We keep getting asked for an eye in the sky that stays up all day: police at festivals, telecom crews after a storm. So I'd like a tethered quadcopter with a gimbal camera, which also carries a small mobile-network relay. We'd build about 60 a year, each to one customer's order. Aim for 14,000 euros in parts per aircraft, with no more than 2,000 euros of tooling in total.

It flies from our existing ground station: 400 V DC, up to 8 A, on a winch that slips at 60 N. The tether ends in a small shackle that needs a 6 mm eye. If the tether snags, the aircraft's attachment must take 150 N, and the tether must be free to lean 30 degrees any way without touching the camera. Keep the aircraft under 13 kg without tether and 2.3 m across the spinning rotors, because we fly from rooftops. It must lift 1.5 kg on top of its own weight, mostly hanging tether. If ground power dies, it needs 4 minutes in the air to get down. It may also come down with its whole weight on one foot.

The camera needs a 10x daylight zoom and a thermal core, held steady. It should pan 150 degrees each way and tilt from straight down to 20 degrees up. The relay radio is 108 x 90 x 42 mm, weighs 520 g and wants four antennas at least 400 mm apart. All of this works outdoors, in showers too. The crew must be able to stop the rotors both at the aircraft and from a distance, without trusting any software.

**Design reasoning**

**What the rotors have to lift**

I size at the limits: 13 kg plus 1.5 kg is 142 N, and a winch pulling at its slip load makes it 202 N. Any aircraft that hovers for hours should do so cheaply, so I want large, slow rotors. Four of 711 mm (28 inch) on a 1,300 mm motor diagonal span 2,011 mm and leave 208 mm between discs. Each gives 73 N at 3,800 rpm, so 292 N in all: 2.05 times the heaviest weight and 1.44 times with the winch slipping.

Hover should take about 1.4 kW at my budget of 10.7 kg plus payload. Power rises with weight to the power 1.5, so the heaviest case needs about 1.84 kW. A 12-cell, 4 Ah reserve battery holds 178 Wh. With 80% of it used, that is 4.6 minutes at the limit and 6.0 at my budget. With 22 inch rotors, hover power would rise by 28/22 and the heaviest case would drop to 3.6 minutes, under the 4 required. Eight rotors in coaxial pairs could survive a dead motor, but they double the motors, controllers and propellers, and the parts budget decides against them. The price is that a failed rotor brings this aircraft down. Over a festival that can kill, so before release it needs a parachute that stops the rotors and opens without the flight controller, within the 14,000 euros and the mass left under 13 kg. So far this need is missed: the parachute's size, its seat on the frame and its way out past the discs have still to be worked out. Below its opening height, which has to be tested, the ground around it must be fenced off, as far out as the aircraft is high.

The motors are direct-drive outrunners, rated 1.4 N m lasting and 2.4 N m peak. Torque follows thrust, so the heaviest hover takes 2.4 x 35.6/73 = 1.17 N m. A slipping winch asks for 1.66 N m, which is for short spells only.

**Arms that must not hum**

Each arm is a 25.4 x 20.4 mm carbon tube, clamped in a root block between two plates. Thrust bends it at the root's outer face with 73 N x 460 mm = 33.6 N m, or 36 MPa in the tube. Strength is easy; vibration decides. Hover turns the rotors 38 to 44 times a second. With high-modulus fibre at 190 GPa the tip stiffness is about 70 N/mm, and with 0.65 kg at the tip, the tube's share included, that gives roughly 52 Hz. Ordinary tube at about 110 GPa would land near 40 Hz, right on the hover speed. I also leave out folding hinges, which would add play exactly where the stiffness is needed.

At the root block's inner end, 524 mm from the motor, the moment has grown to 38 N m: a couple of about 1.2 kN between plates 32 mm apart. Carbon laminate plates would be lighter, but 1.9 mm laser-cut 6061 suits the price and the volume.

Below each arm runs a 28.6 mm carbon pod, joined to arm and corner post by two 2.66 mm 7075 truss plates. The pods carry the antennas in printed radomes, 570 mm from neighbour to neighbour and outboard of the body. Pod and leg share one hanger. The truss plates hold 9.5 mm wide tabs of slit rings between them, so a single M3 bolt both joins the truss and tightens each ring. No tube is drilled for the truss.

The legs splay 17 degrees and are braced to the corner posts. With 142 N on one foot, leg and brace together push the hanger with about 240 N. Its vertical part, 230 N at 131 mm from the root, gives 30 N m, a little less than full rotor thrust. One root design has to serve both cases.

**Tether and camera want the same place**

Both belong at the centre. Tether pull upsets the trim, so the tether gets the middle, 28 mm behind centre, and the camera goes 96 mm ahead. The tether hangs from a 12.7 mm stalk whose eye is 180 mm above the floor. From there the line that just touches the ball at its nearest leans about 38 degrees; I count on 35. A short stalk would be stiffer, but the tether would then meet the gimbal sooner.

A snag of 150 N at 30 degrees bends the stalk with 75 N x 122 mm = 9.2 N m. Its 6 mm thread groove would see about 430 MPa alone, so the stud must be tightened until its shoulder stays seated. A 9.5 mm anchor plate spreads the pull over the power converter's four screws.

**A ball that holds still**

At 10x zoom, gear backlash would show, so pan, roll and tilt each have the same direct-drive joint with a frameless 0.1 N m motor. The ball weighs about 0.66 kg, so that torque holds it even 15 mm off balance. I balance it anyway: it hangs 21 mm ahead of the pan axis against the roll motor, and a steel idler hub offsets the tilt motor. Four silicone dampers carry the gimbal.

Endless pan would need a slip ring. The brief asks for 150 degrees each way, so the leads pass through 9 mm hollow shafts and covered channels, and dowel pins stop each axis. Both cameras share one coaxial lead. The 120 mm ball is closed by a 2 mm O-ring in a 1.5 mm groove.

**Power and stopping**

A converter turns 400 V into 50 V and limits itself to 60 A, or 3 kW; the battery supplies peaks above that and everything if the tether fails. An 80 mm fan blows through its fins and out under the side covers. An arming button, a stop button and a remote stop receiver lie in series and hold a switch in the motor supply closed. Opening any of them cuts all four rotors from both sources. The arming button is under the tray, where nobody may reach while the rotors turn. So the stop button sits on the end of a carbon boom that runs aft between the rear discs, 95 mm beyond them and about 250 mm from the nearest blade. With its button the boom bends at about 17 Hz, well under the hover's 38.

**Making sixty a year**

Plates are laser-cut, clamps and mounts milled from 6061, round parts turned, and the tubes bought. Canopy, covers and ball shells are sintered PA12, painted: a laminated canopy would need a mould. Only the rubber feet need one, and it is a simple two-part mould.

Assembly starts at the mid plate with posts, root blocks and electronics, then the loaded tray. The arms slide in with their leads inside, and the top plate's screws close the roots. Trusses, pods and legs follow, then the gimbal, built from the ball outward so that each group's leads can be drawn through the next shaft. The stop boom then slides into its two clamps from the tail. Rings stay loose until their bolt holes line up. Canopy and propellers come last. With canopy and left cover off and the straps open, the battery slides out sideways.

**Check against the brief**

- Mass under 13 kg: to be weighed. The budget is 10.7 kg without the parachute. Aluminium plates may bring it nearer 11.6, which leaves 1.4 kg for the parachute and the stronger leg fixings. The model has neither yet: its studs, hangers, truss bolts and arm clamps are still the weaker ones.
- Across the rotors: met, 2,011 mm of 2,300.
- Lift 1.5 kg: met, thrust 2.05 times the heaviest weight.
- All day aloft: not shown. The motors hover within their lasting torque, but the converter's 3 kW is a peak; its maker must state its lasting output in summer heat.
- 400 V, 8 A: hover met, 4.6 A at the limit before losses. Full output takes 7.5 A plus losses, so converter and tether together must reach 94% there; to be tested. If they can't, the 60 A limit must come down.
- Four minutes' reserve: to be tested; 4.6 by calculation at the weight limit.
- Tether lean: met, 35 degrees where 30 are asked. Shackle eye: met, 6 mm. Snag of 150 N: to be tested, with the stalk's tightening torque worked out and controlled.
- Whole weight on one foot: straight down to be tested, sliding missed. The legs have no sideways brace, so a sliding landing loads their studs in bending. If the rubber grips with half the weight, 71 N x 0.35 m = 25 N m would break a 6 mm groove like the stalk's and tip the aircraft with its rotors running. Studs, hangers, truss bolts and arm clamps must all be strengthened for this sideways pull before the first delivery, and the one-foot test must include it. Their sizes have still to be worked out together, since the same twist runs through all of them.
- Camera: met, 10x zoom and thermal core, 170 degrees each way (150 asked), 90 down and 30 up (20 asked). Steadiness is to be tested. The fixed legs cross the view at some pan angles, and the stalk, tether and stop boom do when it looks aft. The buyer has yet to say whether turning the aircraft to clear the view will do; if not, legs and boom must move.
- Radio and antennas: met, the radio sits under the mid plate and the antennas 570 mm apart, over the 400 needed.
- Showers: to be tested. The ball's seam is sealed, but its tilt motor's bearings have only shields and need contact seals. Motors and body are open, so the power board needs a coating, which isn't in the model yet.
- Rotor stop: from a distance not shown. The remote stop opens a relay contact, but unless its maker confirms that no software decodes the signal, another must be chosen. At the aircraft met in hardware, by the button on the boom. The arming button alone would miss the second, as it can't be reached with the rotors turning. The ground station's own switch cuts only the 400 V and leaves the battery to land on.
- Price and tooling: not costed; quotes must still be held against the 14,000 and 2,000 euros. Four rotors, aluminium plates and sintered covers serve them.

The weakest spot is the mid plate. If a root had to carry its arm alone, I estimate yielding from about 62 N, below the 73 N of full thrust. Truss, posts and tray share the load, but I will proof-load one arm of the first aircraft to 110 N. Before that, their share has to be worked out, and the mid plate thickened if it is too small. I also expect whole-frame vibration between about 31 and 56 Hz, which includes the hover speed. A slipping winch drives the heaviest aircraft's rotors to about 53 turns a second, right onto the arm's own 52 Hz. So each rotor must be balanced on its motor to 5 g mm, which leaves 0.55 N at that speed. With 1% damping, which is a guess, the arm would magnify this to 28 N, so the first aircraft must be run up through that speed and its shaking measured. If it shakes too hard there or in hover, arms, plates or trusses must be stiffened before release.

design.py (build123d, millimetres) builds the pieces and their assembly, and ends with product, the parts list, where each made piece names the folder of its shop programs. Its other words: bodies: what moves as one, the first standing still; joins: how the copies of a body hold; joints: a tree, each at 0 in the pose drawn; cables: drawn only; order: each copy with the way it comes from, and how far; show: about six seconds of the product at work; yearly: how many are made in a year; spec: the ratings, loads, sizes and flows of such a product; drives: what moves each axis; tools: tool points with their payload; balances: it walks, flies, swims or balances. Part 1 of 4:

FILE: design.py
"""Tethered observation quadcopter, 1300 class, with a three-axis ball camera. The nose points to -x."""
import functools
import math

from build123d import *


# Heights and stations. An arm's pieces use r along the arm (their x), t across it (their y).
ARM_ANGLES = (225, 315, 45, 135)  # front left, rear left, rear right, front right
MOTOR_R = 650
ARM_Z = 450
POD_Z = 359
SHEET = 1.9
THIN_SHEET, TRUSS_T, THICK_SHEET = 1.21, 2.66, 3.04
TAB = 9.525  # width of every tab between the truss plates
SLIT, CLAMP_PLAY = 1, 0.1  # a clamp's slit, and the play with which it slides onto its tube before its screw is tightened
CLEAR = {2: 2.2, 3: 3.4, 4: 4.5}  # clearance holes by thread
SUNK_D = 4.6  # countersink for M2
STUD_RELIEF = {4: (1.5, 3), 8: (2.65, 6)}  # width and diameter of the groove behind a thread
LEAD = 0.3  # lead-in chamfer
BOND, SEAT_PLAY, TUBE_BOND = 0.05, 0.03, 0.2  # play of a bonded seat: between turned faces, under a bearing, on a tube
PIN_HOLE = 1.98  # reamed for a dowel 2 m6
CUTTER_R = 1.75  # smallest inside corner
UP, DOWN = (Align.CENTER, Align.CENTER, Align.MIN), (Align.CENTER, Align.CENTER, Align.MAX)

# Canopy. Rows: x, half width, top of the side wall, half width of the roof, height at the roof's edge, crown.
SKIN = 1.6
SKIRT_Z = 344
FUSELAGE = [(-305, 44, 350, 35, 355, 357), (-285, 56, 361, 40, 377, 382), (-260, 68, 377, 46, 401, 409), (-230, 80, 397, 54, 426, 439),
            (-195, 91, 419, 63, 451, 464), (-160, 96, 438, 71, 467, 477), (-120, 96, 451, 77, 476, 483), (-60, 96, 457, 79, 478, 484),
            (0, 96, 457, 79, 478, 483), (80, 96, 457, 79, 477, 481), (140, 96, 453, 77, 474, 478), (190, 91, 428, 68, 455, 461),
            (230, 80, 398, 58, 421, 427), (265, 69, 369, 52, 388, 393), (290, 60, 351, 48, 358, 360)]
SHOULDER_R, SHOULDER_T, SHOULDER_Z, SHOULDER_EDGE = 197, 25, 472.5, 4
WAIST_Y = 101
BLISTER_AT, BLISTER_R = (-181, 0, 406), 60  # a ball that stands 4 out of the beak
COVER_R = 166  # the side covers end here on each shoulder
SEAM_Z, SEAM = 465, 0.4
CANOPY_SCREWS = [(x, y) for x in (-75, 0, 75) for y in (-62, 62)]
CANOPY_RIB = [(100, 467.5), (125, 452), (170, 436), (240, 400)]  # lower edge of the two ribs that carry beak and tail
COVER_FEET = [(-70, 115.5), (70, 115.5)]
COVER_PEG, COVER_LUG_H = (5, 6), 8  # diameter and reach of the canopy's pegs that hold the covers' upper edges

# Propellers, 28 x 9.2 inch. Stations: radius, chord, thickness, blade angle, rise.
BLADE = [(12, 28, 8.4, 0, 0), (28, 30, 7.6, 3, 0), (50, 39, 6.3, 13, 0), (80, 54, 5.4, 18, 0), (120, 60, 4.7, 16, 0), (185, 55, 3.9, 11.5, 0.5),
         (240, 45, 3.1, 8.8, 1), (300, 32, 2.3, 7, 1.5), (338, 20, 1.7, 6.3, 2), (355.5, 9, 1.1, 6, 2)]
PROP_HUB_D, PROP_HUB_H, PROP_PILOT, PROP_PCD = 38, 9, 10, 20
PROP_ANGLES = (42.5, 101.5, 139, 156)  # where the blades point, from +x
CAP_D = 32

# Centre frame
ROOT_R, ROOT_L, ROOT_W, ROOT_H = 158, 64, 42, 30  # middle, length, width and height of a root block
ROOT_SCREWS = [(x, y) for x in (-26, 26) for y in (-16.5, 16.5)]
ROOT_WAIST = 36
TOP_Z, MID_Z, TRAY_Z = ARM_Z + ROOT_H / 2, ARM_Z - ROOT_H / 2 - SHEET, 312  # undersides of the three plates
POST_R, POST_W = 161, 14  # spine of the corner post
POST_TOP_SCREWS, POST_FOOT_SCREWS = (150, 166), (149, 161)
POST_TAP, POST_WINDOWS = 11, [(POST_R, POD_Z + 14 * k) for k in range(-1, 4)]
STANDOFFS = [(x * i, y * j) for x, y in ((36, 78), (76, 28)) for i in (-1, 1) for j in (-1, 1)]
GROMMET_R, GROMMET_HOLE, GROMMET_Y = 102, 16, 68
TRAY_GROMMET, EARTH_AT = (2, 0), (92, 93)
CLINCH_HOLE = 4.22

# Equipment
POWER_BOARD, POWER_HOLES, BOARD_T, BOARD_SPACER = (124, 108), (112, 96), 1.6, 10
MOTOR_PLUG_X, COMPUTER_PLUG_Y, GIMBAL_PLUG_Y, RADIO_PLUG_Y, AUTOPILOT_PLUG_Y, FAN_PLUG = 36, 2, -26, 7, -14, (-20.5, -14.5)  # on the power board
BRAKE_PLUG_Y, STOP_PLUG_Y, ARMING_PLUG, BATTERY_PADS = 30, 30, (48, 20), [(-3, 48), (16, 48)]  # likewise; the pads are plus and minus
DECK, DECK_HOLES, DECK_DAMPER = (88, 68), (76, 58), (10, 8)
AUTOPILOT, RECEIVER, RECEIVER_X = (82, 44, 22), (34, 34, 10), 72  # the satellite receiver lies ahead, the stop receiver behind
COMPUTER, COMPUTER_X, COMPUTER_HOLES = (90, 80, 36), -140, (76, 66)
RADIO, RADIO_X, RADIO_HOLES = (108, 90, 42), 150, (84, 66)
CONVERTER, CONVERTER_X, CONVERTER_HOLES, FIN_H, FINS = (110, 150, 47), 69, (94, 134), 23, 16
FAN, FAN_T, FAN_HOLES, FAN_FLANGE = 80, 25, 71.5, 4
SHROUD_T, SHROUD_BEND, SHROUD_ANGLE, SHROUD_LIP = 0.76, 2, 55, 18
BATTERY, BATTERY_X, BATTERY_PAD = (86, 140, 50), -53, 2  # with the left cover off, it slides straight out behind the corner post
BRAKE, BRAKE_X, BRAKE_HOLES = (16, 50, 16), -118, [(0, -20), (0, 20)]
STRAP_W, STRAP_T, STRAP_Y = 20, 1.2, 35
SOCKET_AT, SOCKET_D, BUTTON_AT, BUTTON_D = (52, 93), 16, (-22, 88), 12
FLOW, FLOW_X, FLOW_SCREWS = (26, 40, 12), 124, [(131, -14), (131, 14)]
PORT = 8  # side of a plug on a bought unit; half of it stands out. The ports are given in each unit's own axes.
AUTOPILOT_PORTS = [(x, side * AUTOPILOT[1] / 2, AUTOPILOT[2] / 2) for side in (-1, 1) for x in (-30, -10, 0, 10, 30)] + [(-AUTOPILOT[0] / 2, 0, AUTOPILOT[2] / 2)]
COMPUTER_PORTS = [(COMPUTER[0] / 2, y, 15) for y in (1, -13, -36, 14)]  # power, modem, radio, video
RADIO_PORTS = [(-RADIO[0] / 2, RADIO_PLUG_Y, 17), (-RADIO[0] / 2, -28, 26)] + [(x, side * RADIO[1] / 2, 21) for side in (1, -1) for x in (-40, -25)]  # power, data, antennas
CONVERTER_PORTS = [(-CONVERTER[0] / 2, 15, 16), *[(x, CONVERTER[1] / 2, z) for x, z in ((SOCKET_AT[0] - CONVERTER_X, 20), (-49, 12), (-40, 12), (48, 4))]]  # modem, tether, plus, minus, earth
FLOW_PORTS = [(-FLOW[0] / 2, 8, FLOW[2] / 2)]
PLUG, PLUG_AT, PLUG_THREADS = (50, 13, 26), (30, -100), [(6, 0), (20, 0)]  # it stands on edge; the battery's half points forward
ANCHOR_X, ANCHOR_T, ANCHOR_BAR, ANCHOR_BOSS, ANCHOR_HUB = 28, 9.53, 7, 11, 20  # as near the centre of mass as the gimbal's sweep allows
STALK_D, STALK_STUD, STALK_EYE_Z = 12.7, 9, 180  # from so low an eye, the tether leans 35 degrees any way before it meets the gimbal
STALK_EYE, STALK_FLAT, STALK_TIP = 6, 6, 8  # hole for the shackle, thickness over the flats, end below the hole
EARTH_WASHER_T, TERMINAL_T, TERMINAL_D, TERMINAL_L = 0.8, 0.75, 4.3, 17
COAX_D, COAX_T = 2.5, 8  # an antenna's lead passes its corner post this far from the middle

# Arms
ARM_D, ARM_WALL = 25.4, 2.5  # wall and fibre keep the arm's lowest mode, about 52 Hz, above the hover's 38 to 44 turns a second
ARM_FROM, ARM_TO = ROOT_R - ROOT_L / 2, 612  # the arms are clamped in their roots and do not fold
TUBE_PLUG_D, TUBE_PLUG_L, TUBE_PLUG_BORE, TUBE_PLUG_COLLAR = ARM_D - 2 * ARM_WALL - TUBE_BOND, 52, 13, (24.5, 1.5)
POWER_LEAD_D, POWER_LEAD_T, BULLET, BULLET_R = 3.4, 2.4, (5.6, 24), (134, 162)  # an arm's two leads part at these staggered connectors in its root
PLUG_SCREWS, MOUNT_PIN_R, ARM_PIN_HOLE = (568, 585), 604, 4.2
COLLAR_D, COLLAR_R, TIE_COLLAR_R, COLLAR_BOLT = 33, 322, 252, 23  # the bolt lies this far under the arm's axis
TIE_T, TIE_DROP, TIE_LUG_T = 25, 2, 6  # the tie rod's eye: beside and under the arm's axis

# Motor mount, from the motor's axis at arm height
MOUNT_X, MOUNT_W, MOUNT_TOP, MOUNT_BOTTOM, MOUNT_FLOOR, MOUNT_WALL = (-36, 40), 56, 15, -5, 3.5, 3
MOUNT_RING_X, MOUNT_EAR_W, MOUNT_PINCH = -56, 14, (-51, -19.5)
LID_SCREWS = [(x, y) for x in (MOUNT_X[0] + 4.7, MOUNT_X[1] - 4.7) for y in (-23.3, 23.3)]
LID_T, LID_FIN_H, LID_FIN_PITCH, LID_FINS = 2, 3, 7.5, 8
LID_TAP, LED_Z, LED_D, PHASE_SLOT_X, FEED_HOLE = 7, 5, 5, -26, (13, 2.5)  # the power leads' hole: diameter, height
LID_DRAIN = (-29, 0)  # lets out the rain that follows the motor's leads
MOTOR_D, MOTOR_H, MOTOR_SEAT, MOTOR_PCD = 87, 29, 32, 32
ESC, ESC_X = (50, 36, 11), 3

# Truss, pod and leg
POD_D, POD_WALL, POD_FROM, POD_TO = 28.575, 1, 177, 350
POD_RING_D, POD_BOLT, POD_CLAMP_R, HANGER_R, HANGER_T = 35, 23, 204, 320, 15.875
HANGER_BOSS, HANGER_TAP = 16, 13
COUPLING_D, COUPLING_FROM, COUPLING_TO, COUPLING_BORE, POD_TIP = 31.5, 335, 378, 26, 436
COUPLING_GROOVE, COUPLING_GROOVES = (2, 0.8), (19, 27, 35)
ANTENNA = (56, 20, 1)
TRUSS_TOP, TRUSS_BOTTOM, TRUSS_BAR = ARM_Z - COLLAR_BOLT, POD_Z + POD_BOLT, 5
POST_BOLTS = [(184, 421), (184, TRUSS_BOTTOM)]
TRUSS_BOLTS = [(COLLAR_R, TRUSS_TOP), (TIE_COLLAR_R, TRUSS_TOP), *POST_BOLTS, (POD_CLAMP_R, TRUSS_BOTTOM), (HANGER_R, TRUSS_BOTTOM)]
LEG_D, LEG_WALL, LEG_L, LEG_SPLAY, LEG_TOP = 12.7, 1.5, 335, 17, (321.5, 333)
LEG_SOCKET_D, LEG_SOCKET_L, LEG_SOCKET_FLOOR, LEG_STUD = 15.5, 24, 4, 10
FOOT_D, FOOT_L, FOOT_EDGE, FOOT_CONE = 24, 33, 8, (7, 4)
FOOT_END = (LEG_TOP[1] - FOOT_EDGE - (FOOT_D / 2 - FOOT_EDGE) * math.sin(math.radians(LEG_SPLAY))) / math.cos(math.radians(LEG_SPLAY)) + FOOT_EDGE
BRACE_COLLAR_D, BRACE_COLLAR_AT, BRACE_BOLT, BRACE_TOP = 17.5, 246, 15.5, (170, 326)
ROD_D, ROD_WALL, TIE_SLEEVE = 8, 1, (10, 12)  # braces and tie rods; the sleeve in a tie rod's middle
EYE_D, EYE_T, EYE_TIP, EYE_FLAT, EYE_BODY, EYE_SPIGOT = 9.2, 4, 5, 10, 14, 14

# Payload rails and gimbal carrier
GIMBAL_X, BALL_Z = -96, 145
RAIL_D, RAIL_WALL, RAIL_Y, RAIL_X, RAIL_HANGERS = 12.7, 0.9, 60, (-192, 8), (-128, -4)
RAIL_CLAMP_D, RAIL_FOOT, RAIL_PINCH, RAIL_EAR_W = 19, 17, 11.5, 12
RAIL_Z, RAIL_TIE_T = TRAY_Z - RAIL_FOOT, 6.35
BOOM_Y, BOOM_X, BOOM_HANGERS = 35, (-8, 872), (4, 131)  # the stop boom passes beside the flow sensor and ends behind the rear discs
STOP_HOLDER, STOP_D, STOP_L = (20, 18, 40), 16, 18  # the holder's diameter, depth of its socket and length; the stop button's barrel and its length
GIMBAL_POST_D, GIMBAL_STUD, GIMBAL_POST_TAP = 9.525, 8, 10
DAMPER, DAMPER_R = (20, 12), 102
GIMBAL_BOARD, GIMBAL_HOLES, GIMBAL_LEAD_HOLE, GIMBAL_COVER, COVER_NOSE = 60, 48, 10, (66, 27), 10  # the cover runs on aft, over the inlet's plug
GASKET_W, GASKET_T, GASKET_SQUEEZE, COVER_GROMMET, COVER_GROMMET_Z = 4, 1.5, 0.5, 12, 14.6
STATUS_LAMP = (9, 14.4)
PHASE_PLUG_R, SENSOR_PLUGS, CAMERA_PLUG, ENCODER_PLUG_Y = 26, [(13, 24.5), (17.5, 16)], (-13.5, 23), 12.3  # on the gimbal board and the encoder board

# Gimbal joint
HOUSING_D, HOUSING_L, REGISTER_L, JOINT_L = 48, 25.5, 2.3, 27.5
FRONT_BEARING, REAR_BEARING = (17, 26, 5), (12, 21, 5)  # 6803 and 6801
REAR_SHOULDER = 18.6  # bore behind a rear bearing's outer ring
FRONT_SEAT, REAR_SEAT = FRONT_BEARING[1] + 0.02, REAR_BEARING[1] + 0.02  # H7, for retaining compound
STATOR_D, STATOR_BORE, STACK_Z, STACK_L, END_WINDING, AIR_GAP = 40, 25.5, 10.6, 8, 3.6, 0.4
FLANGE_D, FLANGE_L, FLANGE_PCD, SHAFT_BORE = 27, 5, 22, 9  # the bore passes the leads' plugs one at a time
TILT_BORE, FLANGE_SOCKET = 14, 1.5  # the yoke's two bores, and how deep the flange is bored to match
HOUSING_PCD, FRONT_R, FRONT_ANGLES = 44, 16.5, (60, 180, 300)
HOUSING_TAP, FRONT_TAP, CLIP_GROOVE, LEAD_HOLE = 7.5, 6, (11.5, 1.1), 3.5  # FRONT_TAP is the front wall's thickness
STOP_OUT = 2.8  # how far the stop pin stands out
PILOT_D, PILOT_H, ENCODER_D, ENCODER_HOLE, ENCODER_T, ENCODER_SCREW_R, LEAD_HOLE_R = 36, 1.6, 35, 16, 1, 14, 15
MAGNET, MAGNET_Z = (11, 15, 3), JOINT_L + 2.2

# Gimbal links, from the ball's centre
PAN_POSE, TILT_POSE, ROLL_RISE = 15, 8, 25
BALL_AHEAD = 21  # of the pan axis: the ball balances the roll motor
PAN_RANGE, ROLL_RANGE, TILT_UP, TILT_DOWN = 170, 40, 30, 90  # dowel pins stop each axis 2 to 3 degrees further on
PAN_FACE, ROLL_FACE, TILT_FACE, JOINT_GAP = 73.7, 70, 51, 0.8
CARRIER_Z = BALL_Z + PAN_FACE + JOINT_L
PAN_ARM_BOTTOM, PAN_ARM_TOP, PAN_ARM_WAIST, ROLL_PAD, CHANNEL_W = 63.5, PAN_FACE - JOINT_GAP, 28, 12, 10
ROLL_BACK = ROLL_FACE + JOINT_L + ROLL_PAD
ELBOW_X = (ROLL_BACK - PAN_ARM_TOP * math.sin(math.radians(ROLL_RISE))) / math.cos(math.radians(ROLL_RISE))
ELBOW_W = PAN_ARM_TOP * math.cos(math.radians(ROLL_RISE)) - ELBOW_X * math.sin(math.radians(ROLL_RISE))
ARM_COVER_W, ARM_COVER_FROM, ARM_COVER_BEND, ARM_COVER_SCREWS = 24, BALL_AHEAD + 26, 3, [(BALL_AHEAD + 34, y) for y in (-8.5, 8.5)]
YOKE_R, YOKE_Y, YOKE_T, YOKE_W, YOKE_TIP, YOKE_BORE = 62, TILT_FACE + FLANGE_L, 6, 22, 11, 10
YOKE_GROOVE, YOKE_GROOVE_R = (8, 2.5), 8  # width and depth of the cable groove; radius of its run-outs
LINER_W, LINER_T, LINER_ANGLES = 16, 1, (19, 60)  # the strip that closes the groove
TILT_CAP_D, TILT_CAP_T, TILT_CAP_EDGE, TILT_PIN = 38, 8, 1.5, (15, -7)
AXLE_BORE, AXLE_FLOAT = 8, 0.6  # the idler's bearing slides on its axle, and may come so much nearer the shoulder
BALL_R, BALL_WALL, BALL_FLAT, HUB_WALL, HUB_SOCKET = 60, 2, 55, 2, 3
BALL_SEAM_X, BALL_MOUTH, BALL_RIM, BALL_BOSS = 31, 89, 4, 7
BALL_SCREW_R, BALL_SCREW_COUNT = 43, 6  # evenly spaced, so that the rim presses the O-ring all round
BALL_SEAL, BALL_GROOVE, SEAL_WASHER_T, VENT = (92, 2), (2.7, 1.5), 0.5, (28, 0.3)  # O-ring; width and depth of its groove
FACET, FACET_ANGLE, FACET_WALL, WINDOWS, WINDOW_T = 54.5, 22, 3.5, (30, 36), 2  # thermal window above, daylight window below
IDLER_D, IDLER_L, IDLER_ANGLES = 44, 14.5, (120, 210, 300)
TILT_STOPS, HUB_PIN_OUT, HUB_PIN_DEPTH = (-39, 99), 4, 7.5  # the idler hub's two stop pins: angles, how far they stand out, depth of their holes
CAMERA_PLATE_X, PILLARS, PILLAR_L = 26, [(y, z) for y in (-22, 22) for z in (-31, 31)], 12
ZOOM, ZOOM_Z, ZOOM_HOLES, THERMAL, THERMAL_Z, THERMAL_HOLES = (64, 33, 34), -22, 22, (63, 28, 28), 21, 18
VIDEO, VIDEO_AT = (38, 30, 6), (5, -ZOOM[1] / 2, -10)  # on the zoom camera's side


def polar(r, angle, t=0):
    """The point r along a ray at this angle and t to its left."""
    c, s = math.cos(math.radians(angle)), math.sin(math.radians(angle))
    return (r * c - t * s, r * s + t * c)


def faired(rows, count):
    """Rows at even steps of x, on curves that pass through the given rows and never overshoot them."""
    rates = [[(v - u) / (b[0] - a[0]) for u, v in zip(a, b)] for a, b in zip(rows, rows[1:])]
    slopes = [rates[0], *([2 * p * q / (p + q) if p * q > 0 else 0 for p, q in zip(a, b)] for a, b in zip(rates, rates[1:])), rates[-1]]
    out = []
    for i in range(count):
        x = rows[0][0] + (rows[-1][0] - rows[0][0]) * i / (count - 1)
        k = max(j for j in range(len(rows) - 1) if rows[j][0] <= x)
        h = rows[k + 1][0] - rows[k][0]
        t = (x - rows[k][0]) / h
        out.append([(1 + 2 * t) * (1 - t) ** 2 * a + t * (1 - t) ** 2 * h * p + t * t * (3 - 2 * t) * b + t * t * (t - 1) * h * q
                    for a, b, p, q in zip(rows[k], rows[k + 1], slopes[k], slopes[k + 1])])
    return out


def fuselage_section(x, half, wall_top, roof_half, edge_z, crown):
    """Upright side, sloping cheek and crowned roof, with blended creases; it runs on below the skirt."""
    foot, crease, edge = Vector(x, half, SKIRT_Z - 10), Vector(x, half, wall_top), Vector(x, roof_half, edge_z)
    bulge = [Vector(x, 0.62 * roof_half, edge_z + 0.25 * (crown - edge_z)), Vector(x, 0.42 * roof_half, crown), Vector(x, 0, crown)]
    cheek = edge - crease
    knee = crease - Vector(0, 0, min(0.25 * cheek.length, 8))
    brow = edge + (bulge[0] - edge) * 0.45
    side = [[foot, knee], [knee, crease, crease + cheek * 0.25], [crease + cheek * 0.25, edge - cheek * 0.3], [edge - cheek * 0.3, edge, brow]]
    flip = lambda points: [Vector(p.X, -p.Y, p.Z) for p in reversed(points)]
    runs = [*side, [brow, *bulge, *flip([brow, *bulge[:2]])], *map(flip, reversed(side)), [*flip([foot]), foot]]
    return Wire([Edge.make_line(*run) if len(run) == 2 else Edge.make_bezier(*run) for run in runs])


def fuselage(wall):
    """Beak, roof and tail as one loft; with a wall, the room inside."""
    rows = faired(FUSELAGE, 30)
    slope = lambda k, i: (rows[min(k + 1, 29)][i] - rows[max(k - 1, 0)][i]) / (rows[min(k + 1, 29)][0] - rows[max(k - 1, 0)][0])
    sections = []
    for k, (x, half, wall_top, roof_half, edge_z, crown) in enumerate(rows):
        across, down = wall * math.hypot(1, slope(k, 1)), wall * math.hypot(1, slope(k, 4))
        shift = wall * ((k == 0) - (k == 29))
        rise = shift * slope(k, 4)
        sections.append(fuselage_section(x + shift, half - across, wall_top - 0.6 * down, roof_half - 0.4 * across, edge_z - down + rise, crown - down + rise))
    return Solid.make_loft(sections)


def shoulders(wall):
    """The X-shaped middle of the body: a shoulder over each arm root and a waist between them."""
    r, t = SHOULDER_R - wall, SHOULDER_T - wall
    quarter = [polar(COVER_R - 10, 45, t), polar(r, 45, t), polar(r, 45, -t), polar(110, 45, -t)]
    half = [(0, WAIST_Y - wall), *quarter, *[(x, -y) for x, y in reversed(quarter)]]
    with BuildPart() as middle:
        with BuildSketch(Plane.XY.offset(SKIRT_Z - 5)) as plan:
            Polygon(*reversed([*half, *[(-x, -y) for x, y in half]]), align=None)
            fillet(plan.vertices().filter_by(lambda v: math.hypot(v.X, v.Y) > r), 6 - wall)
            fillet(plan.vertices().filter_by(lambda v: abs(v.X) < 1), 60 + wall)
            fillet(plan.vertices().filter_by(lambda v: abs(math.hypot(v.X, v.Y) - math.hypot(COVER_R - 10, t)) < 0.1), 12 + wall)
        extrude(amount=SHOULDER_Z - wall - SKIRT_Z + 5)
        fillet(middle.faces().sort_by(Axis.Z)[-1].edges(), SHOULDER_EDGE - wall)
    return middle.part


@functools.cache
def skin():
    """The whole outer body, and the room inside it."""
    return [fuselage(wall) + shoulders(wall) + Pos(*BLISTER_AT) * Rot(0, 50, 0) * Sphere(BLISTER_R - wall, mode=Mode.PRIVATE) for wall in (0, SKIN)]


def flank():
    """The plan of what the canopy leaves open on the right side: the side cover's place and the two arm lanes."""
    corner = [polar(128, 45, 0), polar(128, 45, 2 + SKIN - SHOULDER_T), polar(SHOULDER_R + 10, 45, 2 + SKIN - SHOULDER_T), (130, 190)]
    return Polygon(*corner, *[(-x, y) for x, y in reversed(corner)], align=None, mode=Mode.PRIVATE)


def make_canopy():
    outer, room = skin()
    with BuildPart() as bosses:
        with BuildSketch(Plane.XY.offset(TOP_Z + SHEET)):
            with Locations(*CANOPY_SCREWS):
                Circle(5.5)
        extrude(amount=20)
        with BuildSketch(*[Plane.XZ.offset(y) for _, y in CANOPY_SCREWS[:2]]):
            half = [*CANOPY_RIB, (CANOPY_RIB[-1][0], 490)]
            Polygon(*half, *[(-x, z) for x, z in reversed(half)], align=None)
        extrude(amount=SKIN * 0.75, both=True)
    with BuildPart() as canopy:
        add(outer - (room - bosses.part))
        split(bisect_by=Plane.XY.offset(SKIRT_Z))
        with BuildSketch(Plane.XY.offset(SEAM_Z)):
            add([flank(), flank().rotate(Axis.Z, 180)])
        extrude(amount=SKIRT_Z - SEAM_Z - 1, mode=Mode.SUBTRACT)
        with Locations(*[(x, y, TOP_Z + SHEET) for x, y in CANOPY_SCREWS]):
            Cylinder(CLEAR[3] / 2, 10, mode=Mode.SUBTRACT)
            with Locations((0, 0, 2.5)):
                Cylinder(3.6, 20, align=UP, mode=Mode.SUBTRACT)
        peg, tip = COVER_PEG[0], SEAM_Z - COVER_PEG[1]
        with Locations(*[(x, y, 0) for x, y in COVER_HOLES]):
            add(turned([(0, tip), (peg - 2, tip), (peg, tip + 2), (peg, SHOULDER_Z - SKIN / 2), (0, SHOULDER_Z - SKIN / 2)]))
    return canopy.part


def make_side_cover():
    """The right cover; the left one is the same piece turned round."""
    end = [polar(120, 45, 0), polar(COVER_R, 45, 0), polar(COVER_R, 45, 60)]
    with BuildPart() as cover:
        add(shoulders(0) - shoulders(SKIN))
        with BuildSketch(Plane.XY.offset(SKIRT_Z)):
            Polygon(*end, *[(-x, y) for x, y in reversed(end)], align=None)
        extrude(amount=SEAM_Z - SEAM - SKIRT_Z, mode=Mode.INTERSECT)
        for x, y in COVER_FEET:  # feet that stand on the tray, each with a rib up the wall
            with Locations((x, y, TRAY_Z + SHEET)):
                Cylinder(4.5, SKIRT_Z - TRAY_Z + 12, align=UP)
                Cylinder(2, 7, align=UP, mode=Mode.SUBTRACT)  # for a heat-set insert M3
            with Locations((x, y + 3, SKIRT_Z)):
                Box(2.4, 4.4, SEAM_Z - SEAM - COVER_LUG_H + 1 - SKIRT_Z, align=UP)
            with Locations((x, y, SEAM_Z - SEAM)):  # lug for the canopy's peg
                Cylinder(4.5, COVER_LUG_H, align=DOWN)
                Cylinder(COVER_PEG[0] / 2 + 0.3, COVER_PEG[1] + 0.5, align=DOWN, mode=Mode.SUBTRACT)
    return cover.part


def propeller(hand):
    """Two twisted blades along x. hand = 1 lifts when it turns anticlockwise, seen from above."""
    sections = []
    for r, chord, thick, angle, rise in faired(BLADE, 24):
        plane = Plane((r, 0, PROP_HUB_H / 2 + rise), (0, hand * math.cos(math.radians(angle)), math.sin(math.radians(angle))), (hand, 0, 0))
        camber = min(0.035 * chord, 0.012 * (r - BLADE[0][0]))
        at = lambda u, v: plane.from_local_coords((chord * (0.42 - u), thick * v + camber * (4 * u * (1 - u) - 0.7)))
        foil = [(1, 0.05), (0.7, 0.3), (0.35, 0.5), (0.1, 0.36), (0, 0), (0.1, -0.36), (0.35, -0.5), (0.7, -0.3), (1, -0.05)]
        points = [at(u, v) for u, v in foil]
        sections.append(Wire([Edge.make_spline(points, parameters=[0, 3, 6.5, 9, 10.5, 12, 14.5, 18, 21]), Edge.make_line(points[-1], points[0])]))
    blade = Solid.make_loft(sections)
    with BuildPart() as prop:
        Cylinder(PROP_HUB_D / 2, PROP_HUB_H, align=UP)
        add([blade, blade.rotate(Axis.Z, 180)])
        Cylinder(PROP_PILOT / 2 + 0.03, 30, mode=Mode.SUBTRACT)
        with PolarLocations(PROP_PCD / 2, 4, 45):
            Cylinder(1.6, 30, mode=Mode.SUBTRACT)
    return prop.part


def make_propeller_ccw():
    return propeller(1)


def make_propeller_cw():
    return propeller(-1)


def corners(length, width, x=0, y=0):
    return [(x + i * length / 2, y + j * width / 2) for i in (-1, 1) for j in (-1, 1)]


def ring_of(r, count=4, start=45):
    return [polar(r, start + 360 * k / count) for k in range(count)]


def at_arms(points):
    """The points (r, t) on each of the four arms."""
    return [polar(r, angle, t) for angle in ARM_ANGLES for r, t in points]


def fourfold(quarter):
    """A quarter of an outline, from the x axis to the y axis, mirrored both ways."""
    half = [*quarter, *[(-x, y) for x, y in reversed(quarter) if x]]
    return [*half, *[(x, -y) for x, y in reversed(half) if y]]


def holes(d, points):
    with Locations(*points):
        Circle(d / 2, mode=Mode.SUBTRACT)


def drill(d, depth, points, way=(0, 0, -1), sunk=False):
    """Holes from these points along a way; sunk: with a countersink for M2."""
    for point in points:
        with Locations(Plane(point, z_dir=way)):
            Cylinder(d / 2, depth, align=UP, mode=Mode.SUBTRACT)
            if sunk:
                Cone(SUNK_D / 2, d / 2, (SUNK_D - d) / 2, align=UP, mode=Mode.SUBTRACT)


def bar(a, b, width):
    """A round-ended strip from a to b."""
    with Locations(Location(((a[0] + b[0]) / 2, (a[1] + b[1]) / 2), math.degrees(math.atan2(b[1] - a[1], b[0] - a[0])))):
        SlotCenterToCenter(math.dist(a, b), width)


def turned(outline):
    """The outline, as (diameter, z), revolved about z."""
    with BuildPart(mode=Mode.PRIVATE) as piece:
        with BuildSketch(Plane.XZ):
            Polygon(*[(d / 2, z) for d, z in outline], align=None)
        revolve(axis=Axis.Z)
    return piece.part


def tube(d, wall, length):
    with BuildPart(mode=Mode.PRIVATE) as piece:
        Cylinder(d / 2, length, align=UP)
        Cylinder(d / 2 - wall, length, align=UP, mode=Mode.SUBTRACT)
    return piece.part


# Centre frame
ROOT_HOLES = at_arms([(ROOT_R + x, t) for x, t in ROOT_SCREWS])
GROMMETS = [*at_arms([(GROMMET_R, 0)]), (0, -GROMMET_Y), (0, GROMMET_Y)]
LOBE = [polar(r, 45, side * ROOT_W / 2) for r, side in ((115, -1), (ROOT_R + ROOT_L / 2, -1), (ROOT_R + ROOT_L / 2, 1), (115, 1))]


def make_top_plate():
    with BuildPart() as plate:
        with BuildSketch() as flat:
            Polygon(*fourfold([(92, 0), *LOBE, (0, 90)]), align=None)
            fillet(flat.vertices(), 4)
            RectangleRounded(DECK[0] + 14, DECK[1] + 26, 10, mode=Mode.SUBTRACT)  # access to the flight controller
            with GridLocations(0, POWER_HOLES[1], 1, 2):
                SlotOverall(POWER_HOLES[0] + 8, 8, mode=Mode.SUBTRACT)  # and to the screws of the power board's spacers
            with PolarLocations(ROOT_R, 4, 45):
                SlotOverall(36, 18, mode=Mode.SUBTRACT)
            holes(CLEAR[4], ROOT_HOLES)
            holes(CLEAR[3], STANDOFFS)
            holes(CLINCH_HOLE, CANOPY_SCREWS)
        extrude(amount=SHEET)
    return plate.part


def make_mid_plate():
    with BuildPart() as plate:
        with BuildSketch() as flat:
            Polygon(*fourfold([(92, 0), *LOBE, (0, 90)]), align=None)
            with Locations((7, 0)):
                Rectangle(384, 82)  # tongues for the computer and the radio
            fillet(flat.vertices(), 4)
            with Locations((COMPUTER_X + 2, 0), (RADIO_X - 4, 0)):
                RectangleRounded(72, 46, 10, mode=Mode.SUBTRACT)
            RectangleRounded(96, 40, 10, mode=Mode.SUBTRACT)
            holes(GROMMET_HOLE, GROMMETS)
            holes(CLEAR[4], ROOT_HOLES + at_arms([(r, 0) for r in POST_TOP_SCREWS]))
            holes(CLEAR[3], STANDOFFS + corners(*POWER_HOLES) + corners(*DECK_HOLES) + corners(*COMPUTER_HOLES, COMPUTER_X) + corners(*RADIO_HOLES, RADIO_X))
        extrude(amount=SHEET)
    return plate.part


HANGER_HOLES = [(x, y) for y in (-RAIL_Y, RAIL_Y) for x in RAIL_HANGERS] + [(x, BOOM_Y) for x in BOOM_HANGERS]
PLUG_HOLES, BRAKE_SCREWS = [(PLUG_AT[0] + x, PLUG_AT[1]) for x, _ in PLUG_THREADS], [(BRAKE_X, y) for _, y in BRAKE_HOLES]
CONVERTER_SCREWS = corners(*CONVERTER_HOLES, CONVERTER_X)
COVER_HOLES = [(x * side, y * side) for side in (1, -1) for x, y in COVER_FEET]


def make_tray():
    with BuildPart() as tray:
        with BuildSketch() as flat:
            Polygon(*fourfold([(138, 76), (118, 94), polar(168, 45, -9), polar(168, 45, 9), (98, 120), (62, 120), (0, 106)]), align=None)
            fillet(flat.vertices(), 5)
            with Locations((BATTERY_X, 0)):
                RectangleRounded(62, 38, 8, mode=Mode.SUBTRACT)
            with Locations((CONVERTER_X - 4, -34), (CONVERTER_X - 4, 34)):
                RectangleRounded(78, 52, 10, mode=Mode.SUBTRACT)
            with Locations((-66, -90), (-66, 90)):
                SlotOverall(54, 22, mode=Mode.SUBTRACT)
            with Locations(*corners(BATTERY[0] + 3, 2 * STRAP_Y, BATTERY_X)):
                RectangleRounded(3, STRAP_W + 4, 1, mode=Mode.SUBTRACT)
            holes(CLEAR[4], at_arms([(r, 0) for r in POST_FOOT_SCREWS]) + HANGER_HOLES + CONVERTER_SCREWS + [EARTH_AT])
            holes(CLEAR[3], COVER_HOLES + PLUG_HOLES + BRAKE_SCREWS + FLOW_SCREWS)
            holes(GROMMET_HOLE, [TRAY_GROMMET])
            holes(SOCKET_D + 0.3, [SOCKET_AT])
            holes(BUTTON_D + 0.3, [BUTTON_AT])
        extrude(amount=SHEET)
    return tray.part


def make_root_block():
    """Two rings joined by side walls, slit on one side: the top plate's screws draw it shut on the arm."""
    with BuildPart() as block:
        with BuildSketch() as plan:
            Rectangle(ROOT_L, ROOT_W)
            fillet(plan.vertices(), 4)
            with Locations((0, ROOT_WAIST / 2 + 10), (0, -ROOT_WAIST / 2 - 10)):
                RectangleRounded(44, 20, 6, mode=Mode.SUBTRACT)
            RectangleRounded(40, ARM_D + 1.6, 6, mode=Mode.SUBTRACT)
        extrude(amount=ROOT_H / 2, both=True)
        drill(ARM_D + CLAMP_PLAY, ROOT_L, [(ROOT_L / 2, 0, 0)], (-1, 0, 0))
        drill(4, ROOT_H, [(x, y, ROOT_H / 2) for x, y in ROOT_SCREWS])
        drill(CLEAR[4], ROOT_H / 2, [(x, y, ROOT_H / 2) for x, y in ROOT_SCREWS])
        drill(4, ROOT_W / 2, [(0, -ROOT_W / 2, 0)], (0, 1, 0))  # for the screw that locates the arm
        with Locations((0, ROOT_W / 2, 0)):
            Box(ROOT_L, ROOT_W, SLIT, mode=Mode.SUBTRACT)
    return block.part


def make_corner_post():
    """Stands between tray and mid plate, with two lugs for the truss and one for the brace. Its origin is the spine's foot."""
    foot, inner, outer, reach = TRAY_Z + SHEET, POST_R - POST_W / 2, POST_R + POST_W / 2, POST_BOLTS[0][0] + 6
    lug_z, (brace_r, brace_z) = POST_BOLTS[1][1], BRACE_TOP
    outline = [(144, foot), (outer, foot), (brace_r + 6, brace_z - 4), (brace_r + 6, brace_z + 7), (outer, brace_z + 15), (outer, lug_z - 6), (reach, lug_z - 6),
               (reach, lug_z + 6), (outer, lug_z + 6), (outer, MID_Z - 18), (reach, MID_Z - 18), (reach, MID_Z), (144, MID_Z), (144, MID_Z - 13),
               (inner, MID_Z - 23), (inner, foot + 23), (144, foot + 13)]
    with BuildPart() as post:
        with BuildSketch(Plane.XZ) as side:
            Polygon(*[(r - POST_R, z - foot) for r, z in outline], align=None)
            fillet(side.vertices().filter_by(lambda v: 1 < v.Y < MID_Z - foot - 1), 3.5)
            holes(CLEAR[3], [(r - POST_R, z - foot) for r, z in POST_BOLTS])
            holes(CLEAR[4], [(brace_r - POST_R, brace_z - foot)])
            holes(6, [(r - POST_R, z - foot) for r, z in POST_WINDOWS])  # lightening holes
        extrude(amount=TAB / 2, both=True)
        drill(4, POST_TAP, [(r - POST_R, 0, MID_Z - foot) for r in POST_TOP_SCREWS])
        drill(4, POST_TAP, [(r - POST_R, 0, 0) for r in POST_FOOT_SCREWS], (0, 0, 1))
    return post.part


def make_tether_anchor():
    """Spreads the tether's pull over the converter's four screws. It hangs under z = 0."""
    with BuildPart() as anchor:
        with BuildSketch() as plan:
            for screw in CONVERTER_SCREWS:
                bar((ANCHOR_X, 0), screw, ANCHOR_BAR)
            with Locations(*CONVERTER_SCREWS):
                Circle(ANCHOR_BOSS / 2)
            with Locations((ANCHOR_X, 0)):
                Circle(ANCHOR_HUB / 2)
            fillet(plan.vertices().filter_by(lambda v: abs(math.hypot(v.X - ANCHOR_X, v.Y) - ANCHOR_HUB / 2) < 0.01 and abs(v.Y) > 0.01), 2)
            holes(CLEAR[4], CONVERTER_SCREWS)
            holes(8, [(ANCHOR_X, 0)])
        extrude(amount=-ANCHOR_T)
    return anchor.part


STALK_L = TRAY_Z - ANCHOR_T - STALK_EYE_Z


def make_tether_stalk():
    """The shackle of the tether's strain relief passes along z through the origin; the M8 stud points to +x."""
    d, (relief, root), end = STALK_D, STUD_RELIEF[8], STALK_L + STALK_STUD
    with BuildPart() as stalk:
        add(turned([(0, -STALK_TIP), (d - 4, -STALK_TIP), (d, 2 - STALK_TIP), (d, STALK_L - LEAD), (d - 2 * LEAD, STALK_L), (root, STALK_L), (root, STALK_L + relief),
                    (8, STALK_L + relief), (8, end - 1), (root, end), (0, end)]).rotate(Axis.Y, 90))
        with Locations(*[(STALK_TIP, 0, side * (STALK_FLAT + d) / 2) for side in (-1, 1)]):
            Box(3 * STALK_TIP, 2 * d, d, align=(Align.MAX, Align.CENTER, Align.CENTER), mode=Mode.SUBTRACT)
        drill(STALK_EYE, STALK_FLAT, [(0, 0, STALK_FLAT / 2)])
    return stalk.part


def fan_shroud_top():
    with BuildSketch(mode=Mode.PRIVATE) as top:
        Rectangle(CONVERTER[1], CONVERTER[0])
        holes(FAN - 3, [(0, 0)])
        holes(CLEAR[4], corners(FAN_HOLES, FAN_HOLES))
    return top.sketch


def fan_shroud_lip():
    with BuildSketch(mode=Mode.PRIVATE) as lip:
        Rectangle(SHROUD_LIP, CONVERTER[0], align=(Align.MIN, Align.CENTER))
        fillet(lip.vertices().group_by(Axis.X)[-1], 4)
    return lip.sketch


def make_fan_shroud():
    """Roofs the converter's fins, which run along its x. Its lips turn the warm air down and out under the side covers;
    fresh air comes in under beak and tail, along the fins of computer and radio."""
    bend = Axis((CONVERTER[1] / 2, 0, -SHROUD_BEND), (0, 1, 0))
    with BuildPart() as shroud:
        extrude(fan_shroud_top(), SHROUD_T)
        revolve(shroud.faces().sort_by(Axis.X)[-1], bend, SHROUD_ANGLE)
        extrude((Pos(CONVERTER[1] / 2, 0) * fan_shroud_lip()).rotate(bend, SHROUD_ANGLE), SHROUD_T)
        mirror(about=Plane.YZ)
    return shroud.part


def make_avionics_deck():
    with BuildPart() as deck:
        with BuildSketch():
            RectangleRounded(*DECK, 6)
            with Locations((0, -DECK[1] / 2), (0, DECK[1] / 2)):
                SlotOverall(56, 20, mode=Mode.SUBTRACT)
            holes(CLEAR[3], corners(*DECK_HOLES))
        extrude(amount=SHEET)
    return deck.part


def make_battery_pad():
    with BuildPart() as pad:
        with BuildSketch():
            RectangleRounded(BATTERY[0] - 6, BATTERY[1] - 6, 6)
            RectangleRounded(62, 38, 8, mode=Mode.SUBTRACT)
        extrude(amount=BATTERY_PAD)
    return pad.part


# Arms
def make_arm_tube():
    with BuildPart() as arm:
        add(tube(ARM_D, ARM_WALL, ARM_TO - TUBE_PLUG_COLLAR[1] - ARM_FROM).rotate(Axis.Y, 90))
        drill(ARM_PIN_HOLE, ARM_D / 2, [(ROOT_R - ARM_FROM, -ARM_D / 2, 0)], (0, 1, 0))
        drill(CLEAR[3], ARM_D, [(r - ARM_FROM, -ARM_D / 2, 0) for r in (*PLUG_SCREWS, MOUNT_PIN_R)], (0, 1, 0))
    return arm.part


def make_tube_plug():
    """Keeps the motor mount from crushing the tube; z runs inward from its collar, which stops on the tube's end."""
    d, (collar, seat) = TUBE_PLUG_D, TUBE_PLUG_COLLAR
    with BuildPart() as plug:
        add(turned([(TUBE_PLUG_BORE, 0), (collar - 2 * LEAD, 0), (collar, LEAD), (collar, seat), (d, seat), (d, TUBE_PLUG_L - 0.5), (d - 1, TUBE_PLUG_L), (TUBE_PLUG_BORE, TUBE_PLUG_L)]))
        drill(3, ARM_D, [(0, -ARM_D / 2, ARM_TO - r) for r in (*PLUG_SCREWS, MOUNT_PIN_R)], (0, 1, 0))
    return plug.part


def slit_ring(bore, d, length, bolt, bolt_d, tab=TAB, extra=()):
    """A ring about x with a slit tab below it, drawn shut by a bolt along y. extra: further lugs, as (y, z, width, height)."""
    with BuildPart(mode=Mode.PRIVATE) as ring:
        with BuildSketch(Plane.YZ) as face:
            Circle(d / 2)
            Rectangle(tab, bolt + bolt_d / 2 + 2.8, align=(Align.CENTER, Align.MAX))
            for y, z, width, height in extra:
                with Locations((y, z)):
                    Rectangle(width, height)
            fillet([v for v in face.vertices() if abs(math.hypot(v.X, v.Y) - d / 2) < 0.01 and abs(v.Y) > 0.01], CUTTER_R)
            holes(bore + CLAMP_PLAY, [(0, 0)])
            Rectangle(SLIT, 2 * bolt, align=(Align.CENTER, Align.MAX), mode=Mode.SUBTRACT)
        extrude(amount=length / 2, both=True)
        drill(bolt_d, tab, [(0, -tab / 2, -bolt)], (0, 1, 0))
    return ring.part


def make_arm_collar():
    return slit_ring(ARM_D, COLLAR_D, TAB, COLLAR_BOLT, CLEAR[3])


TIE_SEAT = -TIE_DROP - EYE_T / 2


def make_tie_collar():
    with BuildPart() as collar:
        add(slit_ring(ARM_D, COLLAR_D, TAB, COLLAR_BOLT, CLEAR[3], extra=[(TIE_T / 2 + 2.5, TIE_SEAT - TIE_LUG_T / 2, TIE_T + 5, TIE_LUG_T)]))
        drill(4, TIE_LUG_T, [(0, TIE_T, TIE_SEAT)])
    return collar.part


def make_motor_mount():
    middle, length, seat = sum(MOUNT_X) / 2, MOUNT_X[1] - MOUNT_X[0], ARM_TO - MOTOR_R
    pinch_x, pinch_z = MOUNT_PINCH
    with BuildPart() as mount:
        with BuildSketch(Plane.XY.offset(MOUNT_BOTTOM)) as plan:
            with Locations((middle, 0)):
                RectangleRounded(length, MOUNT_W, 4.7)
            with Locations((MOUNT_RING_X, 0)):
                Rectangle(30, COLLAR_D, align=(Align.MIN, Align.CENTER))
            fillet([v for v in plan.vertices() if abs(v.X - MOUNT_X[0]) < 0.01 and abs(abs(v.Y) - COLLAR_D / 2) < 0.01], 4.2)
        extrude(amount=MOUNT_TOP - MOUNT_BOTTOM)
        with BuildSketch(Plane.YZ.offset(MOUNT_RING_X)) as clamp:  # the clamp's lower half, with its ears
            with BuildLine():
                Polyline((MOUNT_EAR_W / 2, pinch_z - 4.5), (MOUNT_EAR_W / 2, -13.5), (COLLAR_D / 2, -8), (COLLAR_D / 2, 0), (0, 0))
                Line((0, pinch_z - 4.5), (MOUNT_EAR_W / 2, pinch_z - 4.5))
                mirror(about=Plane.YZ)
            make_face()
            fillet(clamp.vertices().group_by(Axis.Y)[1], 4.2)
        extrude(amount=MOUNT_X[0] - MOUNT_RING_X)
        with BuildSketch(Plane.XY.offset(MOUNT_BOTTOM)):  # pocket for the speed controller
            with Locations((middle, 0)):
                RectangleRounded(length - 2 * MOUNT_WALL, MOUNT_W - 2 * MOUNT_WALL, 13)
        extrude(amount=MOUNT_TOP - MOUNT_BOTTOM - MOUNT_FLOOR, mode=Mode.SUBTRACT)
        with BuildSketch(Plane.XY.offset(MOUNT_TOP)):  # way for the motor's leads
            with Locations((PHASE_SLOT_X, 0)):
                SlotOverall(20, 9, 90)
        extrude(amount=-MOUNT_FLOOR, mode=Mode.SUBTRACT)
        drill(CLEAR[4], MOUNT_FLOOR, [(x, y, MOUNT_TOP) for x, y in ring_of(MOTOR_PCD / 2)])
        drill(3, LID_TAP, [(x, y, MOUNT_BOTTOM) for x, y in LID_SCREWS], (0, 0, 1))
        drill(ARM_D + CLAMP_PLAY, seat - MOUNT_RING_X, [(MOUNT_RING_X, 0, 0)], (1, 0, 0))
        drill(FEED_HOLE[0], 8, [(seat, 0, FEED_HOLE[1])], (1, 0, 0))
        drill(LED_D, MOUNT_WALL + 1, [(MOUNT_X[1], 0, LED_Z)], (-1, 0, 0))
        drill(CLEAR[3], COLLAR_D / 2, [(MOUNT_PIN_R - MOTOR_R, -COLLAR_D / 2, 0)], (0, 1, 0))
        drill(4, MOUNT_EAR_W, [(pinch_x, -MOUNT_EAR_W / 2, pinch_z)], (0, 1, 0))
        drill(CLEAR[4], MOUNT_EAR_W / 2, [(pinch_x, -MOUNT_EAR_W / 2, pinch_z)], (0, 1, 0))
        with Locations((MOUNT_RING_X, 0, -10)):
            Box(MOUNT_X[0] - MOUNT_RING_X, SLIT, 20, align=(Align.MIN, Align.CENTER, Align.MAX), mode=Mode.SUBTRACT)
    return mount.part


def make_controller_lid():
    """Closes the mount from below and cools the speed controller; the fins point to -z."""
    middle, length = sum(MOUNT_X) / 2, MOUNT_X[1] - MOUNT_X[0] - 0.6
    with BuildPart() as lid:
        with BuildSketch():
            with Locations((middle, 0)):
                RectangleRounded(length, MOUNT_W, 4.7)
            holes(CLEAR[3], [*LID_SCREWS, LID_DRAIN])
        extrude(amount=-LID_T)
        with BuildSketch(Plane.XY.offset(-LID_T)):
            with Locations((middle, 0)):
                with GridLocations(LID_FIN_PITCH, 0, LID_FINS, 1):
                    Rectangle(2, MOUNT_W)
        extrude(amount=-LID_FIN_H)
    return lid.part


def make_light_lens():
    """Its back lies on the mount's tip; z points outward, y upward."""
    with BuildPart() as lens:
        with BuildSketch():
            RectangleRounded(40, 18, 4)
        extrude(amount=8.5)
        fillet(lens.faces().sort_by(Axis.Z)[-1].edges(), 3.5)
        drill(5.2, 6, [(0, 0, 0)], (0, 0, 1))
    return lens.part


def make_propeller_cap():
    with BuildPart() as cap:
        with BuildSketch():
            Circle(CAP_D / 2)
            holes(CLEAR[3], ring_of(PROP_PCD / 2))
            holes(6, [(0, 0)])
        extrude(amount=THICK_SHEET)
    return cap.part


# Trusses, pods and legs
def make_truss_plate():
    """Drawn in r and height above the pod's axis."""
    top, bottom, chord = TRUSS_TOP - POD_Z, TRUSS_BOTTOM - POD_Z, TRUSS_TOP - POD_Z - 1.5
    post_r, root = POST_BOLTS[0][0], ROOT_R + ROOT_L / 2 + 1
    with BuildPart() as truss:
        with BuildSketch():
            for a, b in (((COLLAR_R - 6, chord), (355, chord)), ((355, chord), (339, bottom)), ((339, bottom), (278, bottom)), ((236, chord), (260, chord)),
                         ((COLLAR_R - 2, chord), (290, bottom + 1)), ((286, bottom + 1), (TIE_COLLAR_R - 1, chord)), ((242, chord), (POD_CLAMP_R + 1, bottom + 1))):
                bar(a, b, TRUSS_BAR)
            bar((post_r, bottom), (POD_CLAMP_R + 8, bottom), 9)
            bar((post_r - 1, bottom - 2), (post_r - 1, top - 2), 12)
            bar((post_r, top + 1), (root + 8, top + 1), 7)
            with Locations((root, top)):  # rail under the arm
                Rectangle(COLLAR_R + 3 - root, 10, align=(Align.MIN, Align.MIN))
            with Locations((post_r, bottom - 8.5)):  # rail on the pod
                Rectangle(HANGER_R - post_r, 6.5, align=(Align.MIN, Align.MIN))
            with Locations(*[(r, z - POD_Z) for r, z in TRUSS_BOLTS]):
                Circle(4.6)
            with Locations((COLLAR_R, top + 5.5), (TIE_COLLAR_R, top + 5.5)):  # room for the rings
                Rectangle(TAB + 1.5, 10, align=(Align.CENTER, Align.MIN), mode=Mode.SUBTRACT)
            for r, width in ((POD_CLAMP_R, TAB), (HANGER_R, HANGER_T)):
                with Locations((r, bottom - 4.7)):
                    Rectangle(width + 1.5, 10, align=(Align.CENTER, Align.MAX), mode=Mode.SUBTRACT)
            holes(CLEAR[3], [(r, z - POD_Z) for r, z in TRUSS_BOLTS])
        extrude(amount=TRUSS_T / 2, both=True)
    return truss.part


def make_pod_clamp():
    return slit_ring(POD_D, POD_RING_D, TAB, POD_BOLT, CLEAR[3])


LEG_WAY = Vector(-math.sin(math.radians(LEG_SPLAY)), 0, math.cos(math.radians(LEG_SPLAY)))
LEG_SEAT = Vector(LEG_TOP[0] - HANGER_R, 0, LEG_TOP[1] - POD_Z)

def make_leg_hanger():
    """Tab up; the boss below has a slanted seat and an M8 thread for the leg's socket."""
    with BuildPart() as hanger:
        add(slit_ring(POD_D, POD_RING_D, HANGER_T, POD_BOLT, CLEAR[3], extra=[(0, 15, HANGER_BOSS, 30)]).rotate(Axis.X, 180))
        split(bisect_by=Plane(LEG_SEAT, z_dir=LEG_WAY))
        drill(8, HANGER_TAP + 3, [LEG_SEAT], LEG_WAY)
    return hanger.part


def make_pod_tube():
    return tube(POD_D, POD_WALL, POD_TO - POD_FROM)


def make_pod_coupling():
    length, socket = COUPLING_TO - COUPLING_FROM, POD_TO - COUPLING_FROM
    width, root = COUPLING_GROOVE[0], COUPLING_D - 2 * COUPLING_GROOVE[1]
    grooves = [p for z in COUPLING_GROOVES for p in ((COUPLING_D, z), (root, z), (root, z + width), (COUPLING_D, z + width))]
    return turned([(POD_D + TUBE_BOND, socket), (POD_D + TUBE_BOND, LEAD), (POD_D + TUBE_BOND + 2 * LEAD, 0), (COUPLING_D - 2 * LEAD, 0), (COUPLING_D, LEAD), *grooves,
                   (COUPLING_D, length - LEAD), (COUPLING_D - 2 * LEAD, length), (COUPLING_BORE, length), (COUPLING_BORE, socket)])


def make_radome():
    """The pod's round end, with a flat on top and a slot inside for the antenna board; x points outward."""
    length, r, wall = POD_TIP - COUPLING_TO, COUPLING_D / 2 - 0.25, 1.5
    hulls = []
    for inset in (0, wall):
        with BuildPart() as hull:
            with BuildSketch() as half:
                with Locations((inset, 0)):
                    Rectangle(length - 2 * inset, r - inset, align=(Align.MIN, Align.MIN))
                fillet(half.vertices().group_by(Axis.X)[-1].sort_by(Axis.Y)[-1], r - 2 - inset)
            revolve(axis=Axis.X)
            split(bisect_by=Plane((3, 0, r - inset), z_dir=(-0.14, 0, -1)))
        hulls.append(hull.part)
    with BuildPart() as rib:
        with Locations((length - 9, 0, 0)):
            Box(9, 8, 5, align=(Align.MIN, Align.CENTER, Align.CENTER))
            Box(8, 10, ANTENNA[2] + 0.2, mode=Mode.SUBTRACT)
    with BuildPart() as radome:
        add(hulls[0] - (hulls[1] - rib.part))
        with BuildSketch(Plane.YZ):
            Circle(COUPLING_BORE / 2 - 0.25)
        extrude(amount=-10)
        drill(COUPLING_BORE - 3.2, 13, [(-10, 0, 0)], (1, 0, 0))
    return radome.part


def make_leg_socket():
    bore, (relief, root) = LEG_D + TUBE_BOND, STUD_RELIEF[8]
    return turned([(0, LEG_STUD), (root, LEG_STUD), (8, LEG_STUD - 1), (8, relief), (root, relief), (root, 0), (LEG_SOCKET_D - 1, 0), (LEG_SOCKET_D, -0.5), (LEG_SOCKET_D, LEAD - LEG_SOCKET_L),
                   (LEG_SOCKET_D - 2 * LEAD, -LEG_SOCKET_L), (bore + 2 * LEAD, -LEG_SOCKET_L), (bore, LEAD - LEG_SOCKET_L), (bore, -LEG_SOCKET_FLOOR), (0, -LEG_SOCKET_FLOOR)])


def make_leg():
    return tube(LEG_D, LEG_WALL, LEG_L)


def make_foot():
    with BuildPart() as foot:
        Cylinder(FOOT_D / 2, FOOT_L, align=UP)
        fillet(foot.edges().sort_by(Axis.Z)[0], FOOT_EDGE)
        chamfer(foot.edges().sort_by(Axis.Z)[-1], *FOOT_CONE, reference=foot.faces().filter_by(GeomType.CYLINDER)[0])
        drill(LEG_D, FOOT_L - (FOOT_END - LEG_SOCKET_FLOOR - LEG_L), [(0, 0, FOOT_L)])
    return foot.part


def make_brace_collar():
    return slit_ring(LEG_D, BRACE_COLLAR_D, TAB, BRACE_BOLT, CLEAR[4])


def make_rod_eye():
    """The bolt passes along z through the origin; the spigot points to +x."""
    spigot, end = ROD_D - 2 * ROD_WALL - TUBE_BOND, EYE_BODY + EYE_SPIGOT
    with BuildPart() as eye:
        add(turned([(0, -EYE_TIP), (EYE_D - 4, -EYE_TIP), (EYE_D, 2 - EYE_TIP), (EYE_D, EYE_BODY - 2), (ROD_D, EYE_BODY), (spigot, EYE_BODY), (spigot, end - 0.5),
                    (spigot - 1, end), (0, end)]).rotate(Axis.Y, 90))
        with Locations(*[(EYE_FLAT, 0, side * (EYE_T + EYE_D) / 2) for side in (-1, 1)]):
            Box(2 * EYE_FLAT, 2 * EYE_D, EYE_D, align=(Align.MAX, Align.CENTER, Align.CENTER), mode=Mode.SUBTRACT)
        drill(CLEAR[4], EYE_T, [(0, 0, EYE_T / 2)])
    return eye.part


LEG_AT = Pos(LEG_TOP[0], 0, LEG_TOP[1]) * Rot(0, -LEG_SPLAY, 0)  # on the hanger's seat, z up the leg
BRACE_FOOT = (LEG_AT * Pos(-BRACE_BOLT, 0, -BRACE_COLLAR_AT)).position
BRACE_SPAN = math.hypot(BRACE_FOOT.X - BRACE_TOP[0], BRACE_FOOT.Z - BRACE_TOP[1])
TIE_X, TIE_Y = polar(TIE_COLLAR_R, 45, TIE_T)


def make_brace():
    return tube(ROD_D, ROD_WALL, BRACE_SPAN - 2 * EYE_BODY)


def make_tie_rod():
    return tube(ROD_D, ROD_WALL, 2 * TIE_X - 2 * EYE_BODY)


def make_tie_sleeve():
    return tube(TIE_SLEEVE[0], (TIE_SLEEVE[0] - ROD_D - TUBE_BOND) / 2, TIE_SLEEVE[1])


# Payload rails and gimbal carrier
POST_RADIUS = RAIL_Y * math.sqrt(2)
GIMBAL_POST_L = RAIL_Z - RAIL_FOOT - CARRIER_Z + DAMPER[1]


def make_payload_rail():
    return tube(RAIL_D, RAIL_WALL, RAIL_X[1] - RAIL_X[0])


def make_rail_clamp():
    """Foot up it hangs a rail from the tray; foot down it carries a gimbal post."""
    with BuildPart() as clamp:
        add(slit_ring(RAIL_D, RAIL_CLAMP_D, TAB, RAIL_PINCH, 3, RAIL_EAR_W, extra=[(0, RAIL_FOOT / 2, RAIL_EAR_W, RAIL_FOOT)]))
        drill(CLEAR[3], RAIL_EAR_W / 2, [(0, -RAIL_EAR_W / 2, -RAIL_PINCH)], (0, 1, 0))
        drill(4, RAIL_FOOT, [(0, 0, RAIL_FOOT)])
    return clamp.part


def make_rail_tie():
    with BuildPart() as tie:
        with BuildSketch():
            SlotCenterToCenter(2 * RAIL_Y, 22)
            holes(RAIL_D + 2 * TUBE_BOND, [(-RAIL_Y, 0), (RAIL_Y, 0)])
            with GridLocations(50, 0, 2, 1):
                SlotOverall(43, 12, mode=Mode.SUBTRACT)
        extrude(amount=RAIL_TIE_T)
    return tie.part


def make_stop_boom():
    return tube(RAIL_D, LEG_WALL, BOOM_X[1] - BOOM_X[0])


def make_stop_button_holder():
    """Bonded to the boom's end; z runs outward, from the tube's socket to the button's thread."""
    (d, socket, length), bore = STOP_HOLDER, RAIL_D + TUBE_BOND
    return turned([(bore + 2 * LEAD, 0), (d - 2 * LEAD, 0), (d, LEAD), (d, length), (STOP_D, length), (STOP_D, socket + 2), (10, socket + 2), (10, socket), (bore, socket), (bore, LEAD)])


def make_stop_button():
    """Its mushroom head and flange lie under z = 0."""
    return turned([(0, -16), (22, -16), (28, -13), (28, -8), (14, -8), (14, -3), (20, -3), (20, 0), (STOP_D, 0), (STOP_D, 9), (STOP_D - 2, 9), (STOP_D - 2, STOP_L), (0, STOP_L)])


def make_gimbal_post():
    d, (relief, root), floor = GIMBAL_POST_D, STUD_RELIEF[4], GIMBAL_POST_TAP - GIMBAL_POST_L
    return turned([(0, GIMBAL_STUD), (root, GIMBAL_STUD), (4, GIMBAL_STUD - 0.5), (4, relief), (root, relief), (root, 0), (d - 2 * LEAD, 0), (d, -LEAD), (d, LEAD - GIMBAL_POST_L),
                   (d - 2 * LEAD, -GIMBAL_POST_L), (4, -GIMBAL_POST_L), (4, floor), (0, floor)])


def make_damper_foot():
    reach = DAMPER_R - POST_RADIUS
    with BuildPart() as foot:
        with BuildSketch():
            SlotCenterPoint((reach / 2 + 2, 0), (reach, 0), DAMPER[0] + 4)
            holes(CLEAR[4], [(0, 0)])
            holes(CLEAR[3], [(reach, 0)])
        extrude(amount=-THICK_SHEET)
    return foot.part


def cover_plan(offset):
    """The outline of the gimbal's cover, grown by this much."""
    with BuildSketch(mode=Mode.PRIVATE) as plan:
        with Locations((COVER_NOSE / 2, 0)):
            RectangleRounded(GIMBAL_COVER[0] + COVER_NOSE + 2 * offset, GIMBAL_COVER[0] + 2 * offset, 6 + offset)
    return plan.sketch
